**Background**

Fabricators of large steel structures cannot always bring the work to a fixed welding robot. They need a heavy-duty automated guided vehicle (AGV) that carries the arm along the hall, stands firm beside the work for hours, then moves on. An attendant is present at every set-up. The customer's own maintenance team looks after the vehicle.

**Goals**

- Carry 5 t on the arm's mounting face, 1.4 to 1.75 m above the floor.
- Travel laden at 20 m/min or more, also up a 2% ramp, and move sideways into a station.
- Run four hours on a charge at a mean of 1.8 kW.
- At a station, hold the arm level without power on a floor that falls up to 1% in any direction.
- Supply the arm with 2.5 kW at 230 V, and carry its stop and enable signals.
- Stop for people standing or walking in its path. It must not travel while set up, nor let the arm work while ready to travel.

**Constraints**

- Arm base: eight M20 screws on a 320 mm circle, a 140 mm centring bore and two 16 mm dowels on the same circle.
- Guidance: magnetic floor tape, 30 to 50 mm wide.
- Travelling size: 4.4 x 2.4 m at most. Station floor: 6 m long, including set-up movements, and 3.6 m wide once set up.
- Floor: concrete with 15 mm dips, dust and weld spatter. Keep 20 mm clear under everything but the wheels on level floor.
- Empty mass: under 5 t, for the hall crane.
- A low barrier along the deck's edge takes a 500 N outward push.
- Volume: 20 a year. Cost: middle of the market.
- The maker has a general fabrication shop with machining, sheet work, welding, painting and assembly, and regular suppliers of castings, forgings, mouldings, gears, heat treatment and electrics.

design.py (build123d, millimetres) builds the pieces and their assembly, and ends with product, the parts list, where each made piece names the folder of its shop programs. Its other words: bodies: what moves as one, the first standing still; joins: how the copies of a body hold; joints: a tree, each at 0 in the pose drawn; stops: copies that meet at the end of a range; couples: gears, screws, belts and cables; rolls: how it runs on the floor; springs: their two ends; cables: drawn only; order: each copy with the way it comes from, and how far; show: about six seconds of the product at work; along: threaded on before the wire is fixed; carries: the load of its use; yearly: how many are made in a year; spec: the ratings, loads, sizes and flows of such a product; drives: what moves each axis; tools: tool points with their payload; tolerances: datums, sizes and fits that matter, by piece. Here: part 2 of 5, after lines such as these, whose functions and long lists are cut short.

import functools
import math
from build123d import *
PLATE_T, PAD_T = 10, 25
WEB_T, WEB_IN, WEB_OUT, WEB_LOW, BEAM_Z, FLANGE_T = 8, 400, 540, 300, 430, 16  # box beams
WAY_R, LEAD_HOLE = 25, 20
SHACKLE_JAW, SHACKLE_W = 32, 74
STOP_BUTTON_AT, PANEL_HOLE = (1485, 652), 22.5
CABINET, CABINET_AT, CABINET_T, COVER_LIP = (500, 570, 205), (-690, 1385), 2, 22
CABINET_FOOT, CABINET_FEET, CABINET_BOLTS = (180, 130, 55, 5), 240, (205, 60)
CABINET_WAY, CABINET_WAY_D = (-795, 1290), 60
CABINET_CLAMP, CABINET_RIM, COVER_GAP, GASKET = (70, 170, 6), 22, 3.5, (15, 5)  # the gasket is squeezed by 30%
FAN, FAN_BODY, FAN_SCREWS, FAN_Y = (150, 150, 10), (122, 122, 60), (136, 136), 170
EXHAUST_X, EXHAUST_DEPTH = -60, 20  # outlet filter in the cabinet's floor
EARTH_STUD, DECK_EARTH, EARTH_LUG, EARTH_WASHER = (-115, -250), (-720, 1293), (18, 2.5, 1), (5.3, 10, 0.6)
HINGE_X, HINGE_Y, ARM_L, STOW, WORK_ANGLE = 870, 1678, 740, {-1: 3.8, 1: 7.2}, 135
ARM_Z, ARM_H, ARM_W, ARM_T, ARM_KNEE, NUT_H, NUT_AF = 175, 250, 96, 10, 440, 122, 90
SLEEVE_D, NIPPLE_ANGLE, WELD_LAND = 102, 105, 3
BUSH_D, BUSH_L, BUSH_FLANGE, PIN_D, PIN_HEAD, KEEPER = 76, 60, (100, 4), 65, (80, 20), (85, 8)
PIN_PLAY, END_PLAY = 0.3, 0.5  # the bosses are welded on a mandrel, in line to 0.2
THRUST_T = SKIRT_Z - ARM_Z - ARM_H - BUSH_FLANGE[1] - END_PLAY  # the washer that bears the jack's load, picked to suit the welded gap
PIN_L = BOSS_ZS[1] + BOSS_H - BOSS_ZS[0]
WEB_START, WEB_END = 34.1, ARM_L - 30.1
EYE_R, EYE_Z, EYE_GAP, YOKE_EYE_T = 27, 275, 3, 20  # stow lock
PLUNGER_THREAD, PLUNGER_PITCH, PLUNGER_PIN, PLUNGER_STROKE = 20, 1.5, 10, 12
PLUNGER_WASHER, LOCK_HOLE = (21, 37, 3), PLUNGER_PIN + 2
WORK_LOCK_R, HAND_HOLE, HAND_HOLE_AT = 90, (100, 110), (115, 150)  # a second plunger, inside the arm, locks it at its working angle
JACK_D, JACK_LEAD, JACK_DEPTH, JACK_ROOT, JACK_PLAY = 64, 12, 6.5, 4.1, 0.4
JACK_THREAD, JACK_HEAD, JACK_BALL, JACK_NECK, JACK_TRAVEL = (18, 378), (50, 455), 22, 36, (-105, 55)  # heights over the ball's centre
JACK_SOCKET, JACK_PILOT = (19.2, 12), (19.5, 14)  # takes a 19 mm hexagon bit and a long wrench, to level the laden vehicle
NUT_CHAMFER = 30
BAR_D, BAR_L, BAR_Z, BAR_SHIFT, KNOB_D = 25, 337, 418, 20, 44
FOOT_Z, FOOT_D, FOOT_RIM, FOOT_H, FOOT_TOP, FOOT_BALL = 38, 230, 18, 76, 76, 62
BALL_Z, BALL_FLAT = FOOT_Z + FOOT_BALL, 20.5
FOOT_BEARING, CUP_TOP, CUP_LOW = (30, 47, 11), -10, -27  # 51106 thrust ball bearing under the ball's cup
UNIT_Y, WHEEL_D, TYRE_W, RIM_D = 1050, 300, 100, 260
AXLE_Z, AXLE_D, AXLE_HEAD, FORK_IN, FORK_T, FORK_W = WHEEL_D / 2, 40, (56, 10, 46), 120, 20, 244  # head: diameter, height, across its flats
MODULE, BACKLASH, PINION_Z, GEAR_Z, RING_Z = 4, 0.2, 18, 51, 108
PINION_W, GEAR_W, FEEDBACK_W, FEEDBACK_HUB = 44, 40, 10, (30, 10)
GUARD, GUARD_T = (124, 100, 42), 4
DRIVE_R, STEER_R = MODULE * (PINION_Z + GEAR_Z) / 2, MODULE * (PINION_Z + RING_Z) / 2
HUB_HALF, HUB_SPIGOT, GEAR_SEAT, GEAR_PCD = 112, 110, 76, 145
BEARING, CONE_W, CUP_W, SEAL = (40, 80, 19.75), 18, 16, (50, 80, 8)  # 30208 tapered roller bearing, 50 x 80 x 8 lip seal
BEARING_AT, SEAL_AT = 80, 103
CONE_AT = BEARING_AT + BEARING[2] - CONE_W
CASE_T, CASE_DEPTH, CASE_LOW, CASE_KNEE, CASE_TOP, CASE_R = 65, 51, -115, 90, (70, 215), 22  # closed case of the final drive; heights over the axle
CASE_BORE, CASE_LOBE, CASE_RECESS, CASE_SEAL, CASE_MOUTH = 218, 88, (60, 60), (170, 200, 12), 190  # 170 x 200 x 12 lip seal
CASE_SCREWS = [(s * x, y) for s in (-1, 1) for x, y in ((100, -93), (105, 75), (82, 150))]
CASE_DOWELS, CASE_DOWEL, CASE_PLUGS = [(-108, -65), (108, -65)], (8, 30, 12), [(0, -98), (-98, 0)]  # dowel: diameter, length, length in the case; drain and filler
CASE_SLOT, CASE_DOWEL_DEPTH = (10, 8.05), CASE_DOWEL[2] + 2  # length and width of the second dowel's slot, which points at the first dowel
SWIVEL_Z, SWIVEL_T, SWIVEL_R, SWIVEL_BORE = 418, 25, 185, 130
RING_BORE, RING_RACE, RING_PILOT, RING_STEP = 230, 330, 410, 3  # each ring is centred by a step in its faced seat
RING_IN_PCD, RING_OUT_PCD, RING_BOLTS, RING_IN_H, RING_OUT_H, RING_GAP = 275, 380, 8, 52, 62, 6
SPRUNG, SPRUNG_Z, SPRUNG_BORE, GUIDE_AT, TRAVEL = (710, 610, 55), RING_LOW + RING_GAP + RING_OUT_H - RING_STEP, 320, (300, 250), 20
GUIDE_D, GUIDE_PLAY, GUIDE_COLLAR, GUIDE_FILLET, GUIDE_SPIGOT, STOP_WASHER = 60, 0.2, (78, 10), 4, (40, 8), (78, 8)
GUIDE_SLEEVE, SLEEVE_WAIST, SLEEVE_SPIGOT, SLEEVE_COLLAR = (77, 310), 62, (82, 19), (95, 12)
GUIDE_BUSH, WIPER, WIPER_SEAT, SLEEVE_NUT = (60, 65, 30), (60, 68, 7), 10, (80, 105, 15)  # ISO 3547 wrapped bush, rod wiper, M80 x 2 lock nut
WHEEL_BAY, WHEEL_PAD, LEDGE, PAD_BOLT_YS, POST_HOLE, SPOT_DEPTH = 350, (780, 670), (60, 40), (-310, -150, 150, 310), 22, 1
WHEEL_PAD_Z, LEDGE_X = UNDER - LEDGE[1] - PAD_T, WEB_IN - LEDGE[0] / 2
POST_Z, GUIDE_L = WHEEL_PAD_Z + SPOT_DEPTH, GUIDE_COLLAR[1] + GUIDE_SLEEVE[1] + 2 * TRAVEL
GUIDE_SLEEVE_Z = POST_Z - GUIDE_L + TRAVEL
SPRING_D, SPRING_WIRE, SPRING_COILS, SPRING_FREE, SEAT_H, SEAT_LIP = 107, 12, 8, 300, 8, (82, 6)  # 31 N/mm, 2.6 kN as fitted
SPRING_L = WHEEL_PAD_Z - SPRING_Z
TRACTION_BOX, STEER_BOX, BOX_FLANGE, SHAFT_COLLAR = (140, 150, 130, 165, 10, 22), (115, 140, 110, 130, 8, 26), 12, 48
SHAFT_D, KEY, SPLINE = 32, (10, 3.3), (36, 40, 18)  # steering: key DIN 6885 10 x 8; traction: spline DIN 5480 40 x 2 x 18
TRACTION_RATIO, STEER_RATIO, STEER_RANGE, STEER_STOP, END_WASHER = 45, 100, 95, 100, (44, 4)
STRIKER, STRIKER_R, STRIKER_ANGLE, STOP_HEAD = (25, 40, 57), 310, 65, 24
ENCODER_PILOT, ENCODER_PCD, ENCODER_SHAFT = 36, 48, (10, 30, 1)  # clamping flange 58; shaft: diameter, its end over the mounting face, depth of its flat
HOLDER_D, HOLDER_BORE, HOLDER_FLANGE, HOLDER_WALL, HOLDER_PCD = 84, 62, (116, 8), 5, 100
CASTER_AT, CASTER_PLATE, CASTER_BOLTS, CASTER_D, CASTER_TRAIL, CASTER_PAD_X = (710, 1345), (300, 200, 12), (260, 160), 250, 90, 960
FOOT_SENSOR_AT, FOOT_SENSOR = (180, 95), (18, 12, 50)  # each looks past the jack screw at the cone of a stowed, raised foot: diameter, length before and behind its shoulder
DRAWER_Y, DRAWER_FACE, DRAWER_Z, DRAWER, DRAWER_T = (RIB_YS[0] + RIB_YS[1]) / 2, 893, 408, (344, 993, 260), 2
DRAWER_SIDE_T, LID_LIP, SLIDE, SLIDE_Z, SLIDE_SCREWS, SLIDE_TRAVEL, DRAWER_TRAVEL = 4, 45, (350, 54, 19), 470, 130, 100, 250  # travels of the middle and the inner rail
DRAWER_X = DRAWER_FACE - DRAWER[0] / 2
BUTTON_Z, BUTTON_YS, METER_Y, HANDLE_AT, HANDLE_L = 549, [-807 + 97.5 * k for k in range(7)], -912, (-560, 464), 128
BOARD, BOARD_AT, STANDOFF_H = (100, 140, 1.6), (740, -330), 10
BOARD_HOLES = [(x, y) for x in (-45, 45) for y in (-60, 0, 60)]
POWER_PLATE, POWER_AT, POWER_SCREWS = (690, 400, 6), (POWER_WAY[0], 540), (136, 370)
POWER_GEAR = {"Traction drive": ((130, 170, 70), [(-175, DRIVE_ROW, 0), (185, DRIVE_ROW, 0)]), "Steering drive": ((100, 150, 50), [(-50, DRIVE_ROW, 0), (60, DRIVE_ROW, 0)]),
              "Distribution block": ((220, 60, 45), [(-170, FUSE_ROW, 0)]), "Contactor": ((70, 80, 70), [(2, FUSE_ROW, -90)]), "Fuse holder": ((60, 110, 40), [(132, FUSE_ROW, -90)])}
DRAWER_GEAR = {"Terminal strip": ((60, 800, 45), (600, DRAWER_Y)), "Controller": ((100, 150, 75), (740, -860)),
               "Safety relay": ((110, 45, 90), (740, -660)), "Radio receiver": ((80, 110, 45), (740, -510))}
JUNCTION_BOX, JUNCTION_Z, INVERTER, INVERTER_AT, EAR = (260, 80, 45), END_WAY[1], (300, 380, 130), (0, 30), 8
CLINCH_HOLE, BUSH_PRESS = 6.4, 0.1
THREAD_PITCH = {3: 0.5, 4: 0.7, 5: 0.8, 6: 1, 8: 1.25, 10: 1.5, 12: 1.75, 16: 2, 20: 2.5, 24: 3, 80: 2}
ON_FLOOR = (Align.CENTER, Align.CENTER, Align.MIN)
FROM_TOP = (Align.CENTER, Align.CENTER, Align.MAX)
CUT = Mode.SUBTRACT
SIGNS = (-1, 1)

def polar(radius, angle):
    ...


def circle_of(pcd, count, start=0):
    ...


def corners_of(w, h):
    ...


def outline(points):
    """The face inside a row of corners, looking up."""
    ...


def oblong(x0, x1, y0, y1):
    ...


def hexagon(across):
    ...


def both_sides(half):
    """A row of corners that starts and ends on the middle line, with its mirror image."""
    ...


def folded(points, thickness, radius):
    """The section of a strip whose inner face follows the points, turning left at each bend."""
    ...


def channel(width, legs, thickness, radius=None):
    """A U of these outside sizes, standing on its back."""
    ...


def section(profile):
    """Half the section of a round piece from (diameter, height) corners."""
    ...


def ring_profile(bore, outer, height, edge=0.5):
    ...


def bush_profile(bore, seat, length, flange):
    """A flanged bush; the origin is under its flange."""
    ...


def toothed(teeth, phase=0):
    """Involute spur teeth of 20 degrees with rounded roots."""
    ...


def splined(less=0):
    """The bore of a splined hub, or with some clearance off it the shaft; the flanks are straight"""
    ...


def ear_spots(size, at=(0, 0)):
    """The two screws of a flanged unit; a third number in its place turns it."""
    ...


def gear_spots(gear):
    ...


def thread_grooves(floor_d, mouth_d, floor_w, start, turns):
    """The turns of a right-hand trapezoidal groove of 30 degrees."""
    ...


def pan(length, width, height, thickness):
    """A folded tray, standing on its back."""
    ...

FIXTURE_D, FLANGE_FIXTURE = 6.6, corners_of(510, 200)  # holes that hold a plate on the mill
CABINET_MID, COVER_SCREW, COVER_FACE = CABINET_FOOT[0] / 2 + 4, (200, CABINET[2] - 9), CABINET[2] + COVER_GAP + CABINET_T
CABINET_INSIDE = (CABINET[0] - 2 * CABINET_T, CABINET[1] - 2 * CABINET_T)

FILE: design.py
def make_cabinet():
    """Lies on its back, its floor toward -y."""
    width, height, depth = CABINET
    with BuildPart() as shell:
        add(pan(width, height, depth, CABINET_T))
        with Locations(Plane.XZ.offset(height / 2)):
            with Locations([(s * CABINET_BOLTS[0], CABINET_MID + k * CABINET_BOLTS[1]) for s in SIGNS for k in SIGNS]):
                Hole(4.5, CABINET_T)
            with Locations((CABINET_AT[1] - CABINET_WAY[1], CABINET_AT[0] - CABINET_WAY[0])):
                Hole(CABINET_WAY_D / 2, CABINET_T)
            with Locations((EXHAUST_X, depth / 2)):
                Box(FAN_BODY[0] + 2, FAN_BODY[1] + 2, 4 * CABINET_T, mode=CUT)
                with Locations(corners_of(*FAN_SCREWS)):
                    Hole(2.25, CABINET_T)
        with Locations(Plane.YZ):
            with Locations([(s * COVER_SCREW[0], COVER_SCREW[1]) for s in SIGNS]):
                Hole(CLINCH_HOLE / 2)
        with Locations(EARTH_STUD):
            Hole(2.5, CABINET_T)
        with Locations(ear_spots(INVERTER, INVERTER_AT)):
            Hole(CLINCH_HOLE / 2, CABINET_T)
    return shell.part


def frame_of(size, width, thickness):
    with BuildPart() as frame:
        with BuildSketch():
            RectangleRounded(*size, 2)
            RectangleRounded(size[0] - 2 * width, size[1] - 2 * width, 5, mode=CUT)
        extrude(amount=thickness)
    return frame.part


def make_cabinet_rim():
    """Welded all round in the cabinet's mouth, as the seat of the cover's gasket."""
    return frame_of(CABINET_INSIDE, CABINET_RIM, CABINET_T)


def make_cover_gasket():
    return frame_of([size - CABINET_RIM + GASKET[0] for size in CABINET_INSIDE], *GASKET)


def make_cabinet_cover():
    """Lies on its face."""
    with BuildPart() as cover:
        add(pan(CABINET[0] + 2 * CABINET_T + 0.4, CABINET[1] + 2 * CABINET_T + 2, COVER_LIP, CABINET_T))
        with Locations(Plane.YZ):
            with Locations([(s * COVER_SCREW[0], COVER_FACE - COVER_SCREW[1]) for s in SIGNS]):
                Hole(2.75)
        with Locations((0, -FAN_Y)):
            Box(FAN_BODY[0] + 2, FAN_BODY[1] + 2, 4 * CABINET_T, mode=CUT)
            with Locations(corners_of(*FAN_SCREWS)):
                Hole(2.25, CABINET_T)
        with Locations((EARTH_STUD[0], -EARTH_STUD[1])):
            Hole(2.5, CABINET_T)
    return cover.part


# ---- Outriggers

SLEEVE_PROFILE = [(BUSH_D + 1, 0), (SLEEVE_D, 0), (SLEEVE_D, ARM_H), (BUSH_D + 1, ARM_H), (BUSH_D, ARM_H - 0.5), (BUSH_D, 0.5)]


def make_arm_sleeve():
    with BuildPart() as sleeve:
        revolve(section(SLEEVE_PROFILE))
        with Locations(Plane.YZ.offset(SLEEVE_D / 2)):
            with Locations((0, ARM_H / 2)):
                Hole(4, SLEEVE_D / 2)
    return sleeve.part


ARM_BUSH_PROFILE = bush_profile(PIN_D, BUSH_D, BUSH_L, BUSH_FLANGE)


def make_arm_bush():
    with BuildPart() as bush:
        revolve(section(ARM_BUSH_PROFILE))
    return bush.part


ARM_SLOPE = (ARM_H - NUT_H) / (WEB_END - ARM_KNEE)


def make_arm_web():
    with BuildPart() as web:
        extrude(outline([(WEB_START, 0), (WEB_END, 0), (WEB_END, NUT_H), (ARM_KNEE, ARM_H), (WEB_START, ARM_H)]), amount=ARM_T)
    return web.part


def make_arm_back_web():
    """Faces the yoke when the arm is stowed; a hand reaches the second plunger through it."""
    with BuildPart() as web:
        add(make_arm_web())
        with BuildSketch():
            with Locations(HAND_HOLE_AT):
                RectangleRounded(*HAND_HOLE, WAY_R)
        extrude(amount=ARM_T, mode=CUT)
    return web.part


def make_arm_top():
    """Lies between the webs, under their edges for the weld."""
    drop, slope, tip = ARM_T + WELD_LAND, math.atan(ARM_SLOPE), WEB_END - 10
    knee, corner = ARM_KNEE - drop * math.tan(slope / 2), ARM_L - NUT_AF / math.sqrt(3)
    notch = Plane(origin=(corner, 0, ARM_T / math.cos(slope) - drop - (corner - knee) * ARM_SLOPE), x_dir=(1, 0, -ARM_SLOPE), z_dir=(ARM_SLOPE, 0, 1))
    with BuildPart() as top:
        strip = folded([(tip, -drop - (tip - knee) * ARM_SLOPE), (knee, -drop), (WEB_START, -drop)], ARM_T, 15)
        extrude(Plane.XZ * strip, amount=ARM_W / 2 - ARM_T, both=True)
        Hole(SLEEVE_D / 2)
        with Locations((WORK_LOCK_R, 0)):
            Hole(PLUNGER_THREAD / 2)
        with BuildSketch(notch):
            add(outline([(0, 0), *[(NUT_AF / math.sqrt(3) / math.cos(slope), s * NUT_AF) for s in SIGNS]]))
        extrude(amount=2 * ARM_T, both=True, mode=CUT)
    return top.part


def make_arm_bottom():
    with BuildPart() as bottom:
        with BuildSketch():
            add(oblong(WEB_START, WEB_END - 5, ARM_T - ARM_W / 2, ARM_W / 2 - ARM_T))
            Circle(SLEEVE_D / 2, mode=CUT)
            with Locations((WORK_LOCK_R, 0)):
                Circle(ARM_T / 2, mode=CUT)  # drain
            with Locations((ARM_L, 0)):
                RegularPolygon(NUT_AF / 2, 6, major_radius=False, mode=CUT)
        extrude(amount=ARM_T)
    return bottom.part


def lock_eye(hole, thickness):
    with BuildPart() as eye:
        with BuildSketch():
            Circle(EYE_R)
            Rectangle(2 * EYE_R, EYE_R, align=(Align.CENTER, Align.MIN))
            Circle(hole / 2, mode=CUT)
        extrude(amount=thickness)
    return eye.part


def make_yoke_eye():
    return lock_eye(PLUNGER_THREAD, YOKE_EYE_T)


def make_arm_eye():
    return lock_eye(LOCK_HOLE, ARM_T)


HINGE_PIN_PROFILE = [(0, -PIN_HEAD[1]), (PIN_HEAD[0] - 8, -PIN_HEAD[1]), (PIN_HEAD[0], 4 - PIN_HEAD[1]), (PIN_HEAD[0], 0), (PIN_D - PIN_PLAY, 0),
                     (PIN_D - PIN_PLAY, PIN_L - 5), (PIN_D - 3, PIN_L), (0, PIN_L)]


def make_hinge_pin():
    with BuildPart() as pin:
        revolve(section(HINGE_PIN_PROFILE))
        with Locations((0, 0, PIN_L)):
            Hole(8, 36)
    return pin.part


def washer(bore, outer, thickness):
    with BuildPart() as disc:
        Cylinder(outer / 2, thickness, align=ON_FLOOR)
        Hole(bore / 2)
    return disc.part


def make_pin_keeper():
    return washer(17, *KEEPER)


def make_thrust_washer():
    return washer(PIN_D + 0.5, BUSH_FLANGE[0], THRUST_T)


NUT_BORE, NUT_GROOVE = JACK_D - JACK_LEAD, JACK_ROOT + JACK_PLAY
NUT_LAND, NUT_CORNERS = NUT_AF + 1, 2 * NUT_AF / math.sqrt(3) + 1
NUT_DROP = (NUT_CORNERS - NUT_LAND) / 2 * math.tan(math.radians(NUT_CHAMFER))


def make_jack_nut():
    """Tr 64 x 12."""
    with BuildPart() as nut:
        with BuildSketch():
            RegularPolygon(NUT_AF / 2, 6, major_radius=False)
            Circle(NUT_BORE / 2, mode=CUT)
        extrude(amount=NUT_H)
        revolve(section([(0, 0), (NUT_LAND, 0), (NUT_CORNERS, NUT_DROP), (NUT_CORNERS, NUT_H - NUT_DROP), (NUT_LAND, NUT_H), (0, NUT_H)]), mode=Mode.INTERSECT)
        add(thread_grooves(JACK_D + 1, NUT_BORE - 2, NUT_GROOVE, -JACK_LEAD, 12), mode=CUT)
    return nut.part


JACK_NECK_Z = math.sqrt(JACK_BALL ** 2 - (JACK_NECK / 2) ** 2)
JACK_PHASE = (ARM_Z - BALL_Z + JACK_LEAD / 2) % JACK_LEAD
JACK_PILOT_TIP = JACK_PILOT[1] + JACK_PILOT[0] / 2 / math.tan(math.radians(70))


def make_jack_screw():
    """Tr 64 x 12; the origin is the centre of its ball."""
    (low, high), (head_d, top) = JACK_THREAD, JACK_HEAD
    with BuildPart() as screw:
        with BuildSketch(Plane.XZ):
            with BuildLine():
                flat = (math.sqrt(JACK_BALL ** 2 - BALL_FLAT ** 2), -BALL_FLAT)
                ThreePointArc(flat, (JACK_BALL, 0), (JACK_NECK / 2, JACK_NECK_Z))
                Polyline((JACK_NECK / 2, JACK_NECK_Z), (JACK_NECK / 2, low), (head_d / 2, low), (JACK_D / 2, low + 7), (JACK_D / 2, high - 7), (head_d / 2, high),
                         (head_d / 2, top - 2), (head_d / 2 - 2, top), (0, top), (0, -BALL_FLAT), flat)
            make_face()
        revolve(axis=Axis.Z)
        add(thread_grooves(JACK_D - 2 * JACK_DEPTH, JACK_D + 2, JACK_ROOT, JACK_PHASE, round((high - low) / JACK_LEAD) + 1), mode=CUT)
        with Locations(Plane.YZ):
            with Locations((0, BAR_Z)):
                Hole(BAR_D / 2 + 0.25)
        with Locations((0, 0, top)):
            Hole(5, top - BAR_Z)
        revolve(section([(0, top), (JACK_PILOT[0], top), (JACK_PILOT[0], top - JACK_PILOT[1]), (0, top - JACK_PILOT_TIP)]), mode=CUT)
        extrude(Plane.XY.offset(top) * hexagon(JACK_SOCKET[0]), amount=-JACK_SOCKET[1], mode=CUT)
        with Locations((0, 0, -BALL_FLAT)):
            Hole(5, 23)
    return screw.part


def make_jack_bar():
    with BuildPart() as bar:
        Cylinder(BAR_D / 2, BAR_L)
        with Locations([(0, 0, s * BAR_L / 2) for s in SIGNS]):
            Hole(6, 26)
    return bar.part


FOOT_SOCKET, FOOT_HOLE, FOOT_RECESS = JACK_BALL + 0.05, 19, (36, 12)
FOOT_BORE, FOOT_FLOOR = FOOT_BEARING[1] + 0.1, CUP_LOW - FOOT_BEARING[2]
CUP_MOUTH, CUP_THROAT = (2 * math.sqrt(FOOT_SOCKET ** 2 - CUP_TOP ** 2), CUP_TOP), (FOOT_HOLE, -math.sqrt(FOOT_SOCKET ** 2 - FOOT_HOLE ** 2 / 4))
CUP_OUTSIDE = [(FOOT_BEARING[0] - 1.1, CUP_LOW - 3), (FOOT_BEARING[0] - 0.1, CUP_LOW - 2.5), (FOOT_BEARING[0] - 0.1, CUP_LOW), (FOOT_BEARING[1] - 1, CUP_LOW), (FOOT_BEARING[1] - 1, CUP_TOP)]


def make_ball_cup():
    """Turns with the screw, on the foot's thrust bearing; the origin is the centre of its socket."""
    with BuildPart() as cup:
        revolve(section([(FOOT_HOLE, CUP_OUTSIDE[0][1]), *CUP_OUTSIDE, (FOOT_HOLE, CUP_TOP)]))
        Sphere(FOOT_SOCKET, mode=CUT)
    return cup.part


def make_jack_foot():
    """The origin is the centre of the screw's ball."""
    sole, top, (recess, deep) = -FOOT_BALL, FOOT_H - FOOT_BALL, FOOT_RECESS
    with BuildPart() as foot:
        revolve(section([(FOOT_HOLE, FOOT_FLOOR), (FOOT_BORE, FOOT_FLOOR), (FOOT_BORE, top - 1), (FOOT_BORE + 2, top), (FOOT_TOP, top), (FOOT_D, sole + FOOT_RIM), (FOOT_D, sole + 2),
                         (FOOT_D - 4, sole), (recess, sole), (recess, sole + deep), (FOOT_HOLE, sole + deep)]))
    return foot.part


# ---- Steer-drive units

LIMIT_SPOTS = [polar(STRIKER_R, STRIKER_ANGLE + s * (STEER_RANGE + 4)) for s in SIGNS]
STOP_SPOTS = [polar(STRIKER_R, STRIKER_ANGLE + s * (STEER_STOP + math.degrees(math.asin((STRIKER[1] + STOP_HEAD) / 2 / STRIKER_R)))) for s in SIGNS]
GUIDE_SPOTS, PAD_BOLTS = corners_of(2 * GUIDE_AT[0], 2 * GUIDE_AT[1]), [(s * LEDGE_X, y) for s in SIGNS for y in PAD_BOLT_YS]
PAD_FIXTURE, SWIVEL_FIXTURE = corners_of(320, 540), corners_of(70, 360)
POST_SEAT = SPOT_DEPTH + GUIDE_SPIGOT[1] + 1


def make_wheel_pad():
    """Top plate of a drive unit. The seats of its four posts are bored and spot-faced from one zero."""
    with BuildPart() as pad:
        with BuildSketch():
            RectangleRounded(*WHEEL_PAD, 10)
            Circle(SPRUNG_BORE / 2, mode=CUT)
        extrude(amount=PAD_T)
        with Locations(GUIDE_SPOTS):
            Hole(POST_HOLE / 2)
            Hole(GUIDE_SPIGOT[0] / 2, POST_SEAT)
            Hole(GUIDE_COLLAR[0] / 2 + 1, SPOT_DEPTH)
        with Locations(PAD_BOLTS):
            Hole(8.75)
        with Locations(PAD_FIXTURE):
            Hole(FIXTURE_D / 2)
    return pad.part


def make_sprung_plate():
    """Nothing is welded to it. The seats of the slewing ring and of the four sleeves are cut from one zero."""
    with BuildPart() as plate:
        with BuildSketch():
            RectangleRounded(*SPRUNG)
            Circle(SPRUNG_BORE / 2, mode=CUT)
        extrude(amount=PAD_T)
        Hole(RING_PILOT / 2, RING_STEP)
        with Locations(GUIDE_SPOTS):
            Hole(SLEEVE_SPIGOT[0] / 2)
            Hole(SLEEVE_COLLAR[0] / 2 + 1, SPOT_DEPTH)
        for places, d in ((circle_of(RING_OUT_PCD, RING_BOLTS, 22.5), 13.5), (LIMIT_SPOTS, 18), (STOP_SPOTS, 16), (PAD_FIXTURE, FIXTURE_D)):
            with Locations(places):
                Hole(d / 2)
    return plate.part


def stud(d, start, length, centre=0):
    """Corners of a threaded end from its shoulder outward, with a relief, a lead-in and a centre hole."""
    way, pitch = math.copysign(1, length), THREAD_PITCH[d]
    core = d - 1.5 * pitch
    end = start + length
    hole = [(centre, end), (0, end - way * centre * math.sqrt(3) / 2)] if centre else [(0, end)]
    return [(core, start), (core, start + way * 2 * pitch), (d, start + way * 2.75 * pitch), (d, end - way * 0.75 * pitch), (core, end), *hole]


CENTRE_HOLE, GUIDE_SHAFT, POST_THREADS = 6, GUIDE_D - GUIDE_PLAY, (40, 32)  # depths of the M20 at the top and the M16 at the foot
GUIDE_POST_PROFILE = [(0, -GUIDE_L), (GUIDE_D - 3, -GUIDE_L), (GUIDE_SHAFT, 4 - GUIDE_L), (GUIDE_SHAFT, -GUIDE_COLLAR[1]), (GUIDE_COLLAR[0], -GUIDE_COLLAR[1]), (GUIDE_COLLAR[0], 0),
                      (GUIDE_SPIGOT[0] - 0.05, 0), (GUIDE_SPIGOT[0] - 0.05, GUIDE_SPIGOT[1] - 1), (GUIDE_SPIGOT[0] - 2, GUIDE_SPIGOT[1]), (0, GUIDE_SPIGOT[1])]


def make_guide_post():
    """The origin is on top of its collar."""
    with BuildPart() as post:
        revolve(section(GUIDE_POST_PROFILE))
        fillet(post.edges().filter_by(GeomType.CIRCLE).filter_by_position(Axis.Z, -GUIDE_COLLAR[1], -GUIDE_COLLAR[1]).sort_by(SortBy.RADIUS)[0], GUIDE_FILLET)
        with Locations((0, 0, GUIDE_SPIGOT[1])):
            Hole(10, POST_THREADS[0])
        with Locations((0, 0, -GUIDE_L)):
            Hole(8, POST_THREADS[1])
    return post.part


SLEEVE_SHOULDER = SPRUNG_Z + SPOT_DEPTH - GUIDE_SLEEVE_Z
SLEEVE_THREAD = (SLEEVE_SHOULDER + SLEEVE_SPIGOT[1], SPRUNG_Z + PAD_T + SLEEVE_NUT[2] - GUIDE_SLEEVE_Z)
SLEEVE_END = [(SLEEVE_WAIST, WIPER_SEAT + GUIDE_BUSH[2]), (GUIDE_BUSH[1], WIPER_SEAT + GUIDE_BUSH[2]), (GUIDE_BUSH[1], WIPER_SEAT + 1), (GUIDE_BUSH[1] + 1, WIPER_SEAT), (WIPER[1], WIPER_SEAT),
              (WIPER[1], 1), (WIPER[1] + 1, 0), (GUIDE_SLEEVE[0] - 1, 0), (GUIDE_SLEEVE[0], 0.5)]
GUIDE_SLEEVE_PROFILE = (SLEEVE_END + [(GUIDE_SLEEVE[0], SLEEVE_SHOULDER - SLEEVE_COLLAR[1]), (SLEEVE_COLLAR[0], SLEEVE_SHOULDER - SLEEVE_COLLAR[1]), (SLEEVE_COLLAR[0], SLEEVE_SHOULDER),
                                      (SLEEVE_SPIGOT[0] - 0.05, SLEEVE_SHOULDER), (SLEEVE_SPIGOT[0] - 0.05, SLEEVE_THREAD[0] - 1), (SLEEVE_SPIGOT[0] - 2, SLEEVE_THREAD[0])]
                        + stud(SLEEVE_NUT[0], SLEEVE_THREAD[0], SLEEVE_THREAD[1] - SLEEVE_THREAD[0])[:-1] + [(d, GUIDE_SLEEVE[1] - z) for d, z in SLEEVE_END[::-1]])


def make_guide_sleeve():
    """A lock nut draws its collar up against the sprung plate; each end holds a bush and a wiper."""
    with BuildPart() as sleeve:
        revolve(section(GUIDE_SLEEVE_PROFILE))
    return sleeve.part


SEAT_BORE, SEAT_TOP = GUIDE_SLEEVE[0] + 0.4, SEAT_H + SEAT_LIP[1]
SEAT_PROFILE = [(SEAT_BORE + 1, 0), (SPRING_D - 1, 0), (SPRING_D, 0.5), (SPRING_D, SEAT_H), (SEAT_LIP[0], SEAT_H), (SEAT_LIP[0], SEAT_TOP - 1), (SEAT_LIP[0] - 1, SEAT_TOP), (SEAT_BORE, SEAT_TOP), (SEAT_BORE, 0.5)]


def make_spring_seat():
    """Its height sets the share of the weight that the drive wheel bears."""
    with BuildPart() as seat:
        revolve(section(SEAT_PROFILE))
    return seat.part


def make_wheel_spring():  # the envelope of its coils
    return washer(SPRING_D - 2 * SPRING_WIRE, SPRING_D, SPRING_L)


def make_stop_washer():
    return washer(17, *STOP_WASHER)


SCREW_SEAT, RING_SPIGOT, RING_FACE = (17, 11), RING_BORE - 0.1, RING_RACE + 6
HOLDER_SCREWS = circle_of(HOLDER_PCD, 3, 90)


def box_screws(box):
    return circle_of(box[3], 4, 45)


def make_swivel_plate():
    """The spigot of the slewing ring and the seats of the steering gearbox and the encoder are cut from one zero, once the fork is welded."""
    half, reach = GUARD[0] / 2 + 7, STEER_R + GUARD[0] / 2 + 5
    with BuildPart() as plate:
        with BuildSketch() as plan:
            Circle(SWIVEL_R)
            add(outline([(-half, -reach), (half, -reach), (half, 0), (155, 60), (178, 287), (half, reach), (-half, reach)]))
            fillet(plan.vertices().filter_by(lambda v: abs(v.Y) > STEER_R), 15)
            Circle(SWIVEL_BORE / 2, mode=CUT)
        extrude(amount=SWIVEL_T)
        with BuildSketch(Plane.XY.offset(SWIVEL_T)):
            Circle(RING_FACE / 2)
            Circle(RING_SPIGOT / 2, mode=CUT)
        extrude(amount=-RING_STEP, mode=CUT)
        with Locations(circle_of(RING_IN_PCD, RING_BOLTS)):
            Hole(6)
        with Locations(SWIVEL_FIXTURE):
            Hole(FIXTURE_D / 2)
        with Locations((0, -STEER_R)):
            Hole(STEER_BOX[2] / 2)
            with Locations(box_screws(STEER_BOX)):
                Hole(STEER_BOX[4] / 2)
        with Locations((0, STEER_R)):
            Hole(HOLDER_D / 2)
            with Locations(HOLDER_SCREWS):
                Hole(3)
    return plate.part


FORK_TOP = SWIVEL_Z - AXLE_Z


def make_fork_plate():
    """The idle side, welded on with a dummy axle through both plates; the origin is on the axle."""
    with BuildPart() as plate:
        with BuildSketch():
            with BuildLine():
                nose = CenterArc((0, 0), 60, 193, 154)
                Polyline(nose @ 1, (FORK_W / 2, FORK_TOP), (-FORK_W / 2, FORK_TOP), nose @ 0)
            make_face()
        extrude(amount=FORK_T, dir=(0, 0, 1))
        Hole(AXLE_D / 2 + 0.15)
    return plate.part

def make_drive_plate():
    """The fork's other side, and the outer wall of the gear case. The origin is on the axle; its inner face is up."""
    with BuildPart() as plate:
        with BuildSketch() as plan:
            add(oblong(-FORK_W / 2, FORK_W / 2, CASE_LOW, FORK_TOP))
            fillet(plan.vertices().group_by(Axis.Y)[0], CASE_R)
        extrude(amount=FORK_T)
        Hole(AXLE_D / 2)
        with Locations((0, DRIVE_R)):
            Hole(TRACTION_BOX[2] / 2)
            with Locations(box_screws(TRACTION_BOX)):
                Hole(TRACTION_BOX[4] / 2)
        for places, d in ((CASE_SCREWS, 8.4), (CASE_DOWELS, CASE_DOWEL[0]), (CASE_PLUGS, 10)):
            with Locations(places):
                Hole(d / 2)
    return plate.part


CASE_THREAD = 20


def case_outline():
    with BuildSketch(mode=Mode.PRIVATE) as plan:
        add(outline(both_sides([(0, CASE_LOW), (FORK_W / 2, CASE_LOW), (FORK_W / 2, CASE_KNEE), CASE_TOP, (0, CASE_TOP[1])])))
        fillet(plan.vertices(), CASE_R)
    return plan.sketch


def make_gear_case():
    """Shuts pinion and wheel gear in with fluid grease. The origin is on the axle, in the joint face, whose liquid gasket is left off"""
    plan = case_outline()
    with BuildPart() as case:
        extrude(plan, amount=CASE_T)
        with BuildSketch():
            Circle(CASE_BORE / 2)
            SlotCenterPoint((0, DRIVE_R / 2), (0, DRIVE_R), CASE_LOBE)
        extrude(amount=CASE_DEPTH, mode=CUT)
        Hole(CASE_SEAL[1] / 2, CASE_DEPTH + CASE_SEAL[2])
        Hole(CASE_MOUTH / 2)
        with Locations((0, DRIVE_R)):
            Hole(CASE_RECESS[0] / 2, CASE_RECESS[1])  # for the pinion's end bolt
        with Locations(CASE_SCREWS):
            Hole(3.4)
            Hole(4, CASE_THREAD)
        with Locations(CASE_DOWELS[0]):
            Hole(CASE_DOWEL[0] / 2, CASE_DOWEL_DEPTH)  # this dowel locates the case
        with BuildSketch():
            with Locations(CASE_DOWELS[1]):
                SlotOverall(*CASE_SLOT)  # this one only keeps it from turning
        extrude(amount=CASE_DOWEL_DEPTH, mode=CUT)
    return case.part


HOLDER_PROFILE = [(HOLDER_BORE + 2, -HOLDER_FLANGE[1]), (HOLDER_FLANGE[0] - 1, -HOLDER_FLANGE[1]), (HOLDER_FLANGE[0], 0.5 - HOLDER_FLANGE[1]), (HOLDER_FLANGE[0], 0), (HOLDER_D - 0.05, 0),
                  (HOLDER_D - 0.05, SWIVEL_T - 1), (HOLDER_D - 2, SWIVEL_T), (ENCODER_PILOT, SWIVEL_T), (ENCODER_PILOT, SWIVEL_T - HOLDER_WALL), (HOLDER_BORE, SWIVEL_T - HOLDER_WALL),
                  (HOLDER_BORE, 1 - HOLDER_FLANGE[1])]


def make_encoder_holder():
    """Lifts the encoder to the ring's teeth, and comes out downward with it and its gear."""
    with BuildPart() as holder:
        revolve(section(HOLDER_PROFILE))
        with Locations(HOLDER_SCREWS):
            Hole(3.3)
        with Locations(circle_of(ENCODER_PCD, 3)):
            Hole(2.25)
    return holder.part


def make_gear_guard():
    """Fences a pinion and its nip; the origin is on the pinion's axis."""
    width, legs, height = GUARD
    with BuildPart() as guard:
        extrude(Pos(0, -width / 2) * channel(width, legs, GUARD_T), amount=height)
        with Locations(Plane.XZ.offset(width / 2)):
            with Locations((0, height / 2)):
                Hole(4, GUARD_T)  # for the grease gun
    return guard.part


def make_striker():
    with BuildPart() as block:
        Box(*STRIKER, align=ON_FLOOR)
    return block.part


CUP_SEAT = BEARING[1] - 0.05
HUB_HALF_PROFILE = [(RIM_D - 0.1, TYRE_W / 2 - 2), (RIM_D - 2, TYRE_W / 2), (CASE_SEAL[0], TYRE_W / 2), (CASE_SEAL[0], GEAR_SEAT - 4), (CASE_SEAL[0] - 3, GEAR_SEAT), (HUB_SPIGOT - 0.05, GEAR_SEAT),
                    (HUB_SPIGOT - 0.05, HUB_HALF - 1), (HUB_SPIGOT - 2, HUB_HALF), (BEARING[1] + 2, HUB_HALF), (CUP_SEAT, HUB_HALF - 1),
                    (CUP_SEAT, BEARING_AT), (BEARING[1] - 10, BEARING_AT)]
HUB_PROFILE = HUB_HALF_PROFILE + [(d, -z) for d, z in HUB_HALF_PROFILE[::-1]]
GEAR_SCREWS, GEAR_DOWEL, GEAR_PULLERS = circle_of(GEAR_PCD, 6), polar(GEAR_PCD / 2, 30), circle_of(GEAR_PCD, 3, 90)


def make_wheel_hub():
    with BuildPart() as hub:
        revolve(section(HUB_PROFILE))
        with Locations((0, 0, -GEAR_SEAT)):
            with Locations(GEAR_SCREWS):
                Hole(5, 28)
            with Locations(GEAR_DOWEL):
                Hole(5, 17)
    return hub.part


def make_wheel_gear():
    with BuildPart() as gear:
        extrude(toothed(GEAR_Z), amount=GEAR_W)
        revolve(section([(0, 0), (HUB_SPIGOT, 0), (HUB_SPIGOT, GEAR_W - 1), (HUB_SPIGOT + 2, GEAR_W), (0, GEAR_W)]), mode=CUT)
        with Locations(GEAR_SCREWS):
            Hole(5.5)
            Hole(SCREW_SEAT[0] / 2, SCREW_SEAT[1])
        with Locations(GEAR_DOWEL):
            Hole(5)
        with Locations(GEAR_PULLERS):
            Hole(4)  # screws here push the gear off its spigot
    return gear.part


def make_pinion():
    with BuildPart() as pinion:
        extrude(toothed(PINION_Z), amount=PINION_W)
        revolve(section([(0, 0), (SHAFT_D + 2, 0), (SHAFT_D, 1), (SHAFT_D, PINION_W), (0, PINION_W)]), mode=CUT)
        Box(SHAFT_D / 2 + KEY[1], KEY[0], PINION_W, align=(Align.MIN, Align.CENTER, Align.MIN), mode=CUT)
    return pinion.part


def make_traction_pinion():
    with BuildPart() as pinion:
        extrude(toothed(PINION_Z), amount=PINION_W)
        revolve(section([(0, 0), (SPLINE[1] + 1, 0), (SPLINE[0], 2.5), (SPLINE[0], PINION_W), (0, PINION_W)]), mode=CUT)
        extrude(splined(), amount=PINION_W, mode=CUT)
    return pinion.part


def make_end_washer():
    return washer(13, *END_WASHER)


def make_feedback_gear():
    with BuildPart() as gear:
        extrude(toothed(PINION_Z), amount=FEEDBACK_W)
        Cylinder(FEEDBACK_HUB[0] / 2, FEEDBACK_W + FEEDBACK_HUB[1], align=ON_FLOOR)
        Hole(ENCODER_SHAFT[0] / 2)
        with Locations(Plane.YZ.offset(FEEDBACK_HUB[0] / 2)):
            with Locations((0, FEEDBACK_W + FEEDBACK_HUB[1] / 2)):
                Hole(2.5, FEEDBACK_HUB[0] / 2)
    return gear.part


AXLE_L, AXLE_STUD = 2 * (FORK_IN + FORK_T) - 2, 40
AXLE_RELIEF = [(AXLE_D - 1.2, 0), (AXLE_D - 1.2, 2), (AXLE_D - 0.04, 3)]
AXLE_PROFILE = [(0, -AXLE_HEAD[1]), (AXLE_HEAD[0] - 2, -AXLE_HEAD[1]), (AXLE_HEAD[0], 1 - AXLE_HEAD[1]), (AXLE_HEAD[0], 0), *AXLE_RELIEF,
                (AXLE_D - 0.04, AXLE_L - 3), (AXLE_D - 2, AXLE_L)] + stud(24, AXLE_L, AXLE_STUD, CENTRE_HOLE)


def make_wheel_axle():
    with BuildPart() as axle:
        revolve(section(AXLE_PROFILE))
        with Locations([(0, s * AXLE_HEAD[2]) for s in SIGNS]):
            Box(AXLE_HEAD[0], AXLE_HEAD[2], AXLE_HEAD[1], align=FROM_TOP, mode=CUT)  # flats for the spanner
    return axle.part


def make_axle_washer():
    return washer(25, 56, 6)


# At assembly the cone spacer is faced for 0.05 of end float, and the seal spacers to fill the welded fork.
SEAL_SPACER_PROFILE = ring_profile(AXLE_D + 0.1, SEAL[0], FORK_IN - BEARING_AT - BEARING[2])
CONE_SPACER_PROFILE = ring_profile(AXLE_D + 0.5, SEAL[0], 2 * CONE_AT)


def make_seal_spacer():
    with BuildPart() as spacer:
        revolve(section(SEAL_SPACER_PROFILE))
    return spacer.part


def make_cone_spacer():
    with BuildPart() as spacer:
        revolve(section(CONE_SPACER_PROFILE))
    return spacer.part


# ---- Control drawer and power plate

DRAWER_INSIDE = DRAWER[1] - 2 * DRAWER_SIDE_T
LID_SCREW_XS, LID_SCREW_Z = (45, 130), DRAWER[2] - 25  # all four screws come out past the skin


def make_drawer_tray():
    """Back, floor and front; the origin is under the middle."""
    depth, _, height = DRAWER
    with BuildPart() as tray:
        extrude(Plane.XZ * channel(depth, height, DRAWER_T), amount=DRAWER_INSIDE / 2, both=True)
        with Locations(Plane.YZ.offset(depth / 2).shift_origin((depth / 2, -DRAWER_Y, -DRAWER_Z))):
            with Locations([(y, BUTTON_Z) for y in BUTTON_YS]):
                Hole(PANEL_HOLE / 2, DRAWER_T)
            with Locations((METER_Y, BUTTON_Z)):
                Hole(26.25, DRAWER_T)
            with Locations([(HANDLE_AT[0] + s * HANDLE_L / 2, HANDLE_AT[1]) for s in SIGNS]):
                Hole(2.75, DRAWER_T)
        with Locations((-DRAWER_X, -DRAWER_Y)):
            with Locations([spot for size, at in DRAWER_GEAR.values() for spot in ear_spots(size, at)]):
                Hole(CLINCH_HOLE / 2, DRAWER_T)
            with Locations(BOARD_AT):
                with Locations(BOARD_HOLES):
                    Hole(2.1, DRAWER_T)
    return tray.part


def make_drawer_side():
    with BuildPart() as wall:
        with BuildSketch():
            RectangleRounded(DRAWER[0], DRAWER[2], 2, align=(Align.CENTER, Align.MIN))
            with Locations([(s * (SLIDE_SCREWS - 20), SLIDE_Z - DRAWER_Z) for s in SIGNS]):
                Circle(3.3, mode=CUT)
            with Locations([(x, LID_SCREW_Z) for x in LID_SCREW_XS]):
                Circle(2, mode=CUT)
        extrude(amount=DRAWER_SIDE_T)
    return wall.part


def make_drawer_lid():
    """Lies on its back; it leaves the rear of the drawer open for the cables."""
    t, front, rear = DRAWER_T, DRAWER[0] / 2 + 0.5, 80 - DRAWER[0] / 2
    with BuildPart() as lid:
        extrude(Plane.XZ * folded([(rear, t), (front, t), (front, LID_LIP)], t, t), amount=DRAWER[1] / 2 - t - 1, both=True)
        extrude(Plane.YZ.offset(rear) * channel(DRAWER[1] + 2 * t + 0.4, LID_LIP, t), amount=front - t - 1 - rear)
        with Locations(Plane.XZ):
            with Locations([(x, DRAWER[2] - LID_SCREW_Z + 2 * t) for x in LID_SCREW_XS]):
                Hole(2.25)
    return lid.part


def make_output_board():
    with BuildPart() as board:
        Box(*BOARD, align=ON_FLOOR)
        with Locations(BOARD_HOLES):
            Hole(1.6)
    return board.part


def make_power_plate():
    with BuildPart() as plate:
        with BuildSketch():
            RectangleRounded(*POWER_PLATE[:2], 6)
            with Locations(corners_of(*POWER_SCREWS)):
                Circle(4.5, mode=CUT)
            with Locations(gear_spots(POWER_GEAR)):
                Circle(2.5, mode=CUT)
        extrude(amount=POWER_PLATE[2])
    return plate.part


# ---- Bought parts

CAP_HEADS = {3: (5.5, 2.5), 4: (7, 3), 5: (8.5, 4), 6: (10, 5), 8: (13, 6), 10: (16, 8), 12: (18, 10), 16: (24, 14), 20: (30, 17)}
BUTTON_HEADS = {4: (7.6, 2.2, 2.5), 5: (9.5, 2.75, 3), 6: (10.5, 3.3, 4), 8: (14, 4.4, 5)}
HEXAGONS = {8: (13, 5.3), 10: (16, 6.4), 12: (18, 7.5), 16: (24, 10)}
LOCK_NUTS = {5: (8, 4.7, 6.2), 8: (13, 6.8, 9.2), 24: (36, 21.5, 28.7)}


@functools.cache
def make_screw(standard, d, length):
    with BuildPart() as screw:
        revolve(section([(0, 0), (d, 0), (d, 0.5 - length), (d - 1, -length), (0, -length)]))
        if standard == "ISO4017":
            extrude(hexagon(HEXAGONS[d][0]), amount=HEXAGONS[d][1])
        elif standard == "ISO10642":
            revolve(section([(0, 0), (2.24 * d, 0), (d, -0.62 * d), (0, -0.62 * d)]))
            extrude(hexagon(2 * d / 3), amount=-0.4 * d, mode=CUT)
        elif standard == "ISO4026":
            extrude(hexagon(d / 2), amount=-0.4 * d, mode=CUT)
        else:
            head, high, key = BUTTON_HEADS[d] if standard == "ISO7380" else (CAP_HEADS[d][0], d, CAP_HEADS[d][1])
            crown = [(head, 0.15 * high), (0.85 * head, 0.55 * high), (0.5 * head, high)] if standard == "ISO7380" else [(head, 0.9 * high), (0.9 * head, high)]
            revolve(section([(0, 0), (head, 0), *crown, (0, high)]))
            extrude(Plane.XY.offset(high) * hexagon(key), amount=-0.55 * high, mode=CUT)
    return screw.part


def make_lock_nut(d):
    across, high, whole = LOCK_NUTS[d]
    with BuildPart() as nut:
        extrude(hexagon(across), amount=high)
        Cylinder(0.45 * across, whole, align=ON_FLOOR)
        Hole(d / 2)
    return nut.part


def turned(profile):
    with BuildPart() as piece:
        revolve(section(profile))
    return piece.part


def make_dowel():
    return turned([(0, 0), (8, 0), (10, 1), (10, 39), (8, 40), (0, 40)])


def make_case_dowel():
    d, length, _ = CASE_DOWEL
    return turned([(5, 0), (d - 1, 0), (d + 0.01, 0.5), (d + 0.01, length - 1), (d - 1, length), (0, length), (0, 8), (5, 8)])


def make_guide_bush():
    return turned(ring_profile(GUIDE_BUSH[0], GUIDE_BUSH[1] + 0.05, GUIDE_BUSH[2]))


def make_guide_wiper():
    """Its lip is at z = 0."""
    _, outer, height = WIPER
    return turned([(GUIDE_SHAFT, 0), (GUIDE_SHAFT + 2, 0), (outer - 3, 3), (outer, 3), (outer, height), (GUIDE_SHAFT + 2, height)])


def make_sleeve_nut():
    bore, outer, height = SLEEVE_NUT
    with BuildPart() as nut:
        revolve(section(ring_profile(bore, outer, height)))
        with PolarLocations(outer / 2, 4):
            Box(7, 8, height, align=ON_FLOOR, mode=CUT)
    return nut.part


def make_foot_bearing_race():
    """The housing washer with its row of balls."""
    bore, outer, height = FOOT_BEARING
    with BuildPart() as race:
        revolve(section(ring_profile(bore + 2, outer, 3)))
        with Locations((0, 0, height / 2)):
            Torus((bore + outer) / 4 + 0.5, 3)
    return race.part


def make_foot_bearing_washer():
    bore, outer, height = FOOT_BEARING
    with BuildPart() as race:
        revolve(Pos(0, 0, height - 3) * section(ring_profile(bore, outer - 0.4, 3)))
        with Locations((0, 0, height / 2)):
            Torus((bore + outer) / 4 + 0.5, 3.02, mode=CUT)
    return race.part


def make_foot_sensor():
    d, front, back = FOOT_SENSOR
    with BuildPart() as sensor:
        revolve(section([(0, front - 1), (d - 3, front - 1), (d - 3, front), (d, front), (d, 12 - back), (12, 12 - back), (12, -back), (0, -back)]))
        extrude(hexagon(24), amount=4)
    return sensor.part


def make_grease_nipple():
    with BuildPart() as nipple:
        extrude(hexagon(9), amount=3)
        Cylinder(4, 7, align=FROM_TOP)
        revolve(section([(0, 1), (7, 3), (0, 3)]), mode=CUT)
    return nipple.part


def make_clinch_nut():
    return turned([(5, -0.9), (CLINCH_HOLE, -0.9), (CLINCH_HOLE, 0), (8.7, 0), (8.7, 2), (5, 2)])


def make_earth_stud():
    return turned([(0, 0), (5, 0), (5, 11.4), (3.8, 12), (0, 12)])


def make_earth_lug():
    """Its barrel points along y."""
    length, barrel, thickness = EARTH_LUG
    with BuildPart() as lug:
        with BuildSketch():
            Circle(5)
            Rectangle(2 * barrel, length, align=(Align.CENTER, Align.MIN))
            Circle(2.65, mode=CUT)
        extrude(amount=thickness)
        with Locations((0, length, 0)):
            Box(2 * barrel, length / 2, 2 * barrel, align=(Align.CENTER, Align.MAX, Align.MIN))
    return lug.part


def make_filter(depth):
    """A louvred filter, with or without a fan behind it."""
    with BuildPart() as unit:
        with BuildSketch():
            RectangleRounded(*FAN[:2], 4)
        extrude(amount=FAN[2])
        Box(*FAN_BODY[:2], depth, align=FROM_TOP)
        with Locations((0, 0, FAN[2])):
            with GridLocations(0, 14, 1, 8):
                Box(FAN_BODY[0], 8, 6, align=FROM_TOP, mode=CUT)
        with Locations((0, 0, -depth)):
            Hole(56, depth / 3)
        with Locations(corners_of(*FAN_SCREWS)):
            Hole(2, 7)
    return unit.part


def make_round_grommet(hole, bore, depth):
    return turned([(bore, -depth), (hole, -depth), (hole, 0), (hole + 7, 0), (hole + 5, 3), (bore, 3)])


def make_way_grommet(size, depth):
    """Lines a cable window; its lip lies on z = 0."""
    with BuildPart() as grommet:
        for more, amount in ((0, -depth), (4, 2)):
            with BuildSketch():
                RectangleRounded(size[0] + 2 * more, size[1] + 2 * more, WAY_R + more)
                RectangleRounded(size[0] - 4, size[1] - 4, WAY_R - 2, mode=CUT)
            extrude(amount=amount)
    return grommet.part


def make_plunger_body():
    with BuildPart() as body:
        Cylinder(PLUNGER_THREAD / 2, YOKE_EYE_T, align=FROM_TOP)
        extrude(hexagon(22), amount=24)
        Hole(PLUNGER_PIN / 2 + 0.03)
    return body.part


def make_plunger_pin():
    tip = 1 - ARM_T - EYE_GAP - YOKE_EYE_T
    return turned([(0, tip), (PLUNGER_PIN - 2, tip), (PLUNGER_PIN, tip + 1), (PLUNGER_PIN, 24), (18, 24), (18, 36), (31, 42), (31, 46), (20, 50), (0, 50)])


def make_foot_screw():
    shoulder = FOOT_BALL - BALL_FLAT - FOOT_RECESS[1] + 1
    with BuildPart() as screw:
        revolve(section([(0, -16), (10, -16), (10, 0), (12, 0), (12, shoulder), (26, shoulder), (26, shoulder + 8), (0, shoulder + 8)]))
        extrude(Plane.XY.offset(shoulder + 8) * hexagon(6), amount=-5, mode=CUT)
    return screw.part


def make_ball_knob():
    with BuildPart() as knob:
        with Locations((0, 0, 18)):
            Sphere(KNOB_D / 2)
        split(bisect_by=Plane.XY)
        Cylinder(6, 18, align=FROM_TOP)
    return knob.part


def make_shackle():
    """Hangs along -y from its pin, which lies along x."""
    leg, bow, drop = (SHACKLE_W + SHACKLE_JAW) / 4, 35, 57
    start = math.degrees(math.atan2(drop - 10, -leg) + math.acos(bow / math.hypot(leg, drop - 10)))
    with BuildPart() as shackle:
        with BuildLine() as path:
            crown = CenterArc((0, -drop), bow, start, 540 - 2 * start)
            Line((-leg, -10), crown @ 0)
            Line(crown @ 1, (leg, -10))
        first = path.wire()
        with BuildSketch(Plane(first @ 0, z_dir=first % 0)):
            Circle(9.5)
        sweep(path=first, transition=Transition.ROUND)
        with Locations(Plane.YZ.offset(-leg), Plane.YZ.offset(leg)):
            Cylinder(23.5, (SHACKLE_W - SHACKLE_JAW) / 2)
        with Locations(Plane.YZ):
            Hole(11)
    return shackle.part


def make_shackle_pin():
    return turned([(0, -SHACKLE_W), (20, -SHACKLE_W), (22, 1 - SHACKLE_W), (22, 0), (30, 0), (30, 6), (22, 10), (0, 10)])


def make_tyre():
    half = TYRE_W / 2
    return turned([(RIM_D, -half), (WHEEL_D - 10, -half), (WHEEL_D, 5 - half), (WHEEL_D, half - 5), (WHEEL_D - 10, half), (RIM_D, half)])


def make_bearing_cup():
    return turned([(BEARING[1] - 2, 0), (BEARING[1], 1), (BEARING[1], CUP_W), (75, CUP_W), (67, 0)])


def make_bearing_cone():
    nose = BEARING[2] - CONE_W
    return turned([(BEARING[0], nose), (66.9 + nose / 2, nose), (74.9, CUP_W), (56, BEARING[2]), (BEARING[0], BEARING[2])])


def make_lip_seal(size):
    bore, outer, width = size
    return turned([(bore, 1), (bore, 3), (bore + 8, width - 2), (outer - 4, width - 2), (outer - 4, 0), (outer, 0), (outer, width), (bore + 5, width)])


RING_BALLS = (RING_GAP + RING_OUT_H) / 2


def make_slewing_outer_ring():
    with BuildPart() as ring:
        extrude(toothed(RING_Z, 0.5), amount=GEAR_W)
        revolve(section([(0, 0), (RING_PILOT - 0.1, 0), (RING_PILOT - 0.1, RING_OUT_H - 1), (RING_PILOT - 2, RING_OUT_H), (0, RING_OUT_H)]))
        Hole(RING_RACE / 2 + 0.05)
        with Locations((0, 0, RING_OUT_H)):
            with Locations(circle_of(RING_OUT_PCD, RING_BOLTS, 22.5)):
                Hole(6, 30)
        with Locations((0, 0, RING_BALLS - RING_GAP)):
            Torus(RING_RACE / 2, 10.05, mode=CUT)
    return ring.part


def make_slewing_inner_ring():
    """With its row of balls."""
    with BuildPart() as ring:
        revolve(section(ring_profile(RING_BORE, RING_RACE, RING_IN_H, 1)))
        with Locations((0, 0, RING_BALLS)):
            Torus(RING_RACE / 2, 10)
        with Locations(circle_of(RING_IN_PCD, RING_BOLTS)):
            Hole(6.75)
    return ring.part


def make_gearbox(box):
    """The origin is on its mounting face."""
    d, length, pilot, _, screw, _ = box
    with BuildPart() as case:
        revolve(section([(0, 10), (pilot - 2, 10), (pilot - 0.05, 9), (pilot - 0.05, 0), (d - 1, 0), (d - 1, -length), (0, -length)]))
        with BuildSketch():
            RectangleRounded(d, d, 10)
            with Locations(box_screws(box)):
                Circle(screw / 2 + 0.5, mode=CUT)
        extrude(amount=-BOX_FLANGE)
        Hole(SHAFT_COLLAR / 2 + 0.05)
        with Locations((0, 0, -28)):
            Cylinder(45, 80, align=FROM_TOP, mode=CUT)
    return case.part


def make_gearbox_shaft(box, keyed):
    """Planet carrier and output shaft, with its key or its spline."""
    seat, top = box[5], box[5] + PINION_W - 1
    with BuildPart() as shaft:
        revolve(section([(0, -45), (23, -45), (23, -70), (88, -70), (88, -28.1), (SHAFT_COLLAR, -28.1), (SHAFT_COLLAR, seat), (SHAFT_D - 0.02, seat), (SHAFT_D - 0.02, top - 1), (SHAFT_D - 2, top), (0, top)]))
        if keyed:
            with Locations((0, 0, seat + 3)):
                Box(SHAFT_D / 2 + KEY[1] - 0.3, KEY[0] - 0.02, 36, align=(Align.MIN, Align.CENTER, Align.MIN))
        else:
            extrude(Plane.XY.offset(seat) * splined(0.2), amount=PINION_W - 2)
        with Locations((0, 0, top)):
            Hole(6, 28)
    return shaft.part


def plug_on(frame, z, d):
    """An angled, keyed plug on a motor's -x face."""
    return Solid.make_box(d + 10, d + 10, 26, Plane(origin=(-frame / 2 - d - 10, -d / 2 - 5, z - 26)))


def make_motor(box, size, plug_turn=0):
    """Its clipped corners leave the way free to the gearbox's screws."""
    front, (frame, length) = -box[1], size[:2]
    with BuildPart() as stator:
        with BuildSketch(Plane.XY.offset(front)) as plan:
            Rectangle(frame, frame)
            chamfer(plan.vertices(), frame / 5)
            Circle(11.05, mode=CUT)
        extrude(amount=-length)
        with Locations((0, 0, front - 15)):
            Cylinder(0.28 * frame + 0.5, length - 30, align=FROM_TOP, mode=CUT)
        add(Rot(0, 0, plug_turn) * plug_on(frame, front - length + 30, frame / 8))
    return stator.part


def make_rotor(box, size):
    """Magnet drum and shaft, with the sun wheel at its front and the brake disc behind."""
    frame, length, brake, encoder = size
    front, back = -box[1] - 15.1, -box[1] - length
    return turned([(0, -46), (22, -46), (22, front), (0.56 * frame, front), (0.56 * frame, back + 15.1), (22, back + 15.1), (22, back - 10), (0.6 * frame, back - 10),
                   (0.6 * frame, back - 16), (10, back - 16), (10, back - brake - encoder + 10), (0, back - brake - encoder + 10)])


def make_brake(box, size, lever=0):
    """With the lever of its hand release, if it has one."""
    frame, length, brake, _ = size
    back = -box[1] - length
    with BuildPart() as case:
        revolve(section([(0.6 * frame + 2, back), (0.9 * frame, back), (0.9 * frame, back - brake), (10.1, back - brake), (10.1, back - 16.2), (0.6 * frame + 2, back - 16.2)]))
        if lever:
            add(Plane.XZ.offset(0.4 * frame).shift_origin((0, -0.4 * frame, back - brake / 2)) * turned([(0, 0), (8, 0), (8, lever - 25), (18, lever - 20), (18, lever), (0, lever)]))
    return case.part


def make_motor_encoder(box, size):
    frame, length, brake, encoder = size
    back = -box[1] - length - brake
    with BuildPart() as cap:
        revolve(section([(10.1, back), (0.9 * frame, back), (0.9 * frame, back - encoder + 4), (0.9 * frame - 8, back - encoder), (0, back - encoder), (0, back - encoder + 9), (10.1, back - encoder + 9)]))
        add(Rot(0, 0, -90) * plug_on(0.9 * frame - 2, back - 1, 8))
    return cap.part


def make_angle_encoder():
    with BuildPart() as body:
        revolve(section([(10.1, 10), (ENCODER_PILOT - 1, 10), (ENCODER_PILOT - 0.05, 9.5), (ENCODER_PILOT - 0.05, 0), (58, 0), (58, -50), (0, -50), (0, -31), (22, -31), (22, -19.9), (10.1, -19.9)]))
        with Locations(circle_of(ENCODER_PCD, 3)):
            Hole(2, 8)
        with Locations(Plane.XZ.offset(24)):
            with Locations((0, -38)):
                Cylinder(7, 14, align=ON_FLOOR)
    return body.part


def make_angle_encoder_shaft():
    d, end, flat = ENCODER_SHAFT
    with BuildPart() as shaft:
        revolve(section([(0, -30), (20, -30), (20, -20), (d - 0.04, -20), (d - 0.04, end), (0, end)]))
        with Locations((d - flat, 0, end)):
            Box(d, d, 18, align=FROM_TOP, mode=CUT)
    return shaft.part


def make_limit_switch():
    with BuildPart() as switch:
        revolve(section([(0, -PAD_T - 1), (18, -PAD_T - 1), (18, 20), (12, 20), (12, 32), (0, 32)]))
        extrude(hexagon(24), amount=4)
    return switch.part


def make_caster_plate():
    with BuildPart() as plate:
        with BuildSketch():
            RectangleRounded(*CASTER_PLATE[:2], 12)
            with Locations(corners_of(*CASTER_BOLTS)):
                Circle(8.75, mode=CUT)
        extrude(amount=-CASTER_PLATE[2])
        revolve(section([(0, -12), (170, -12), (170, -24), (50, -24), (50, -38), (70, -38), (70, -44), (0, -44)]))
    return plate.part


CASTER_DROP = WEB_LOW - CASTER_D / 2
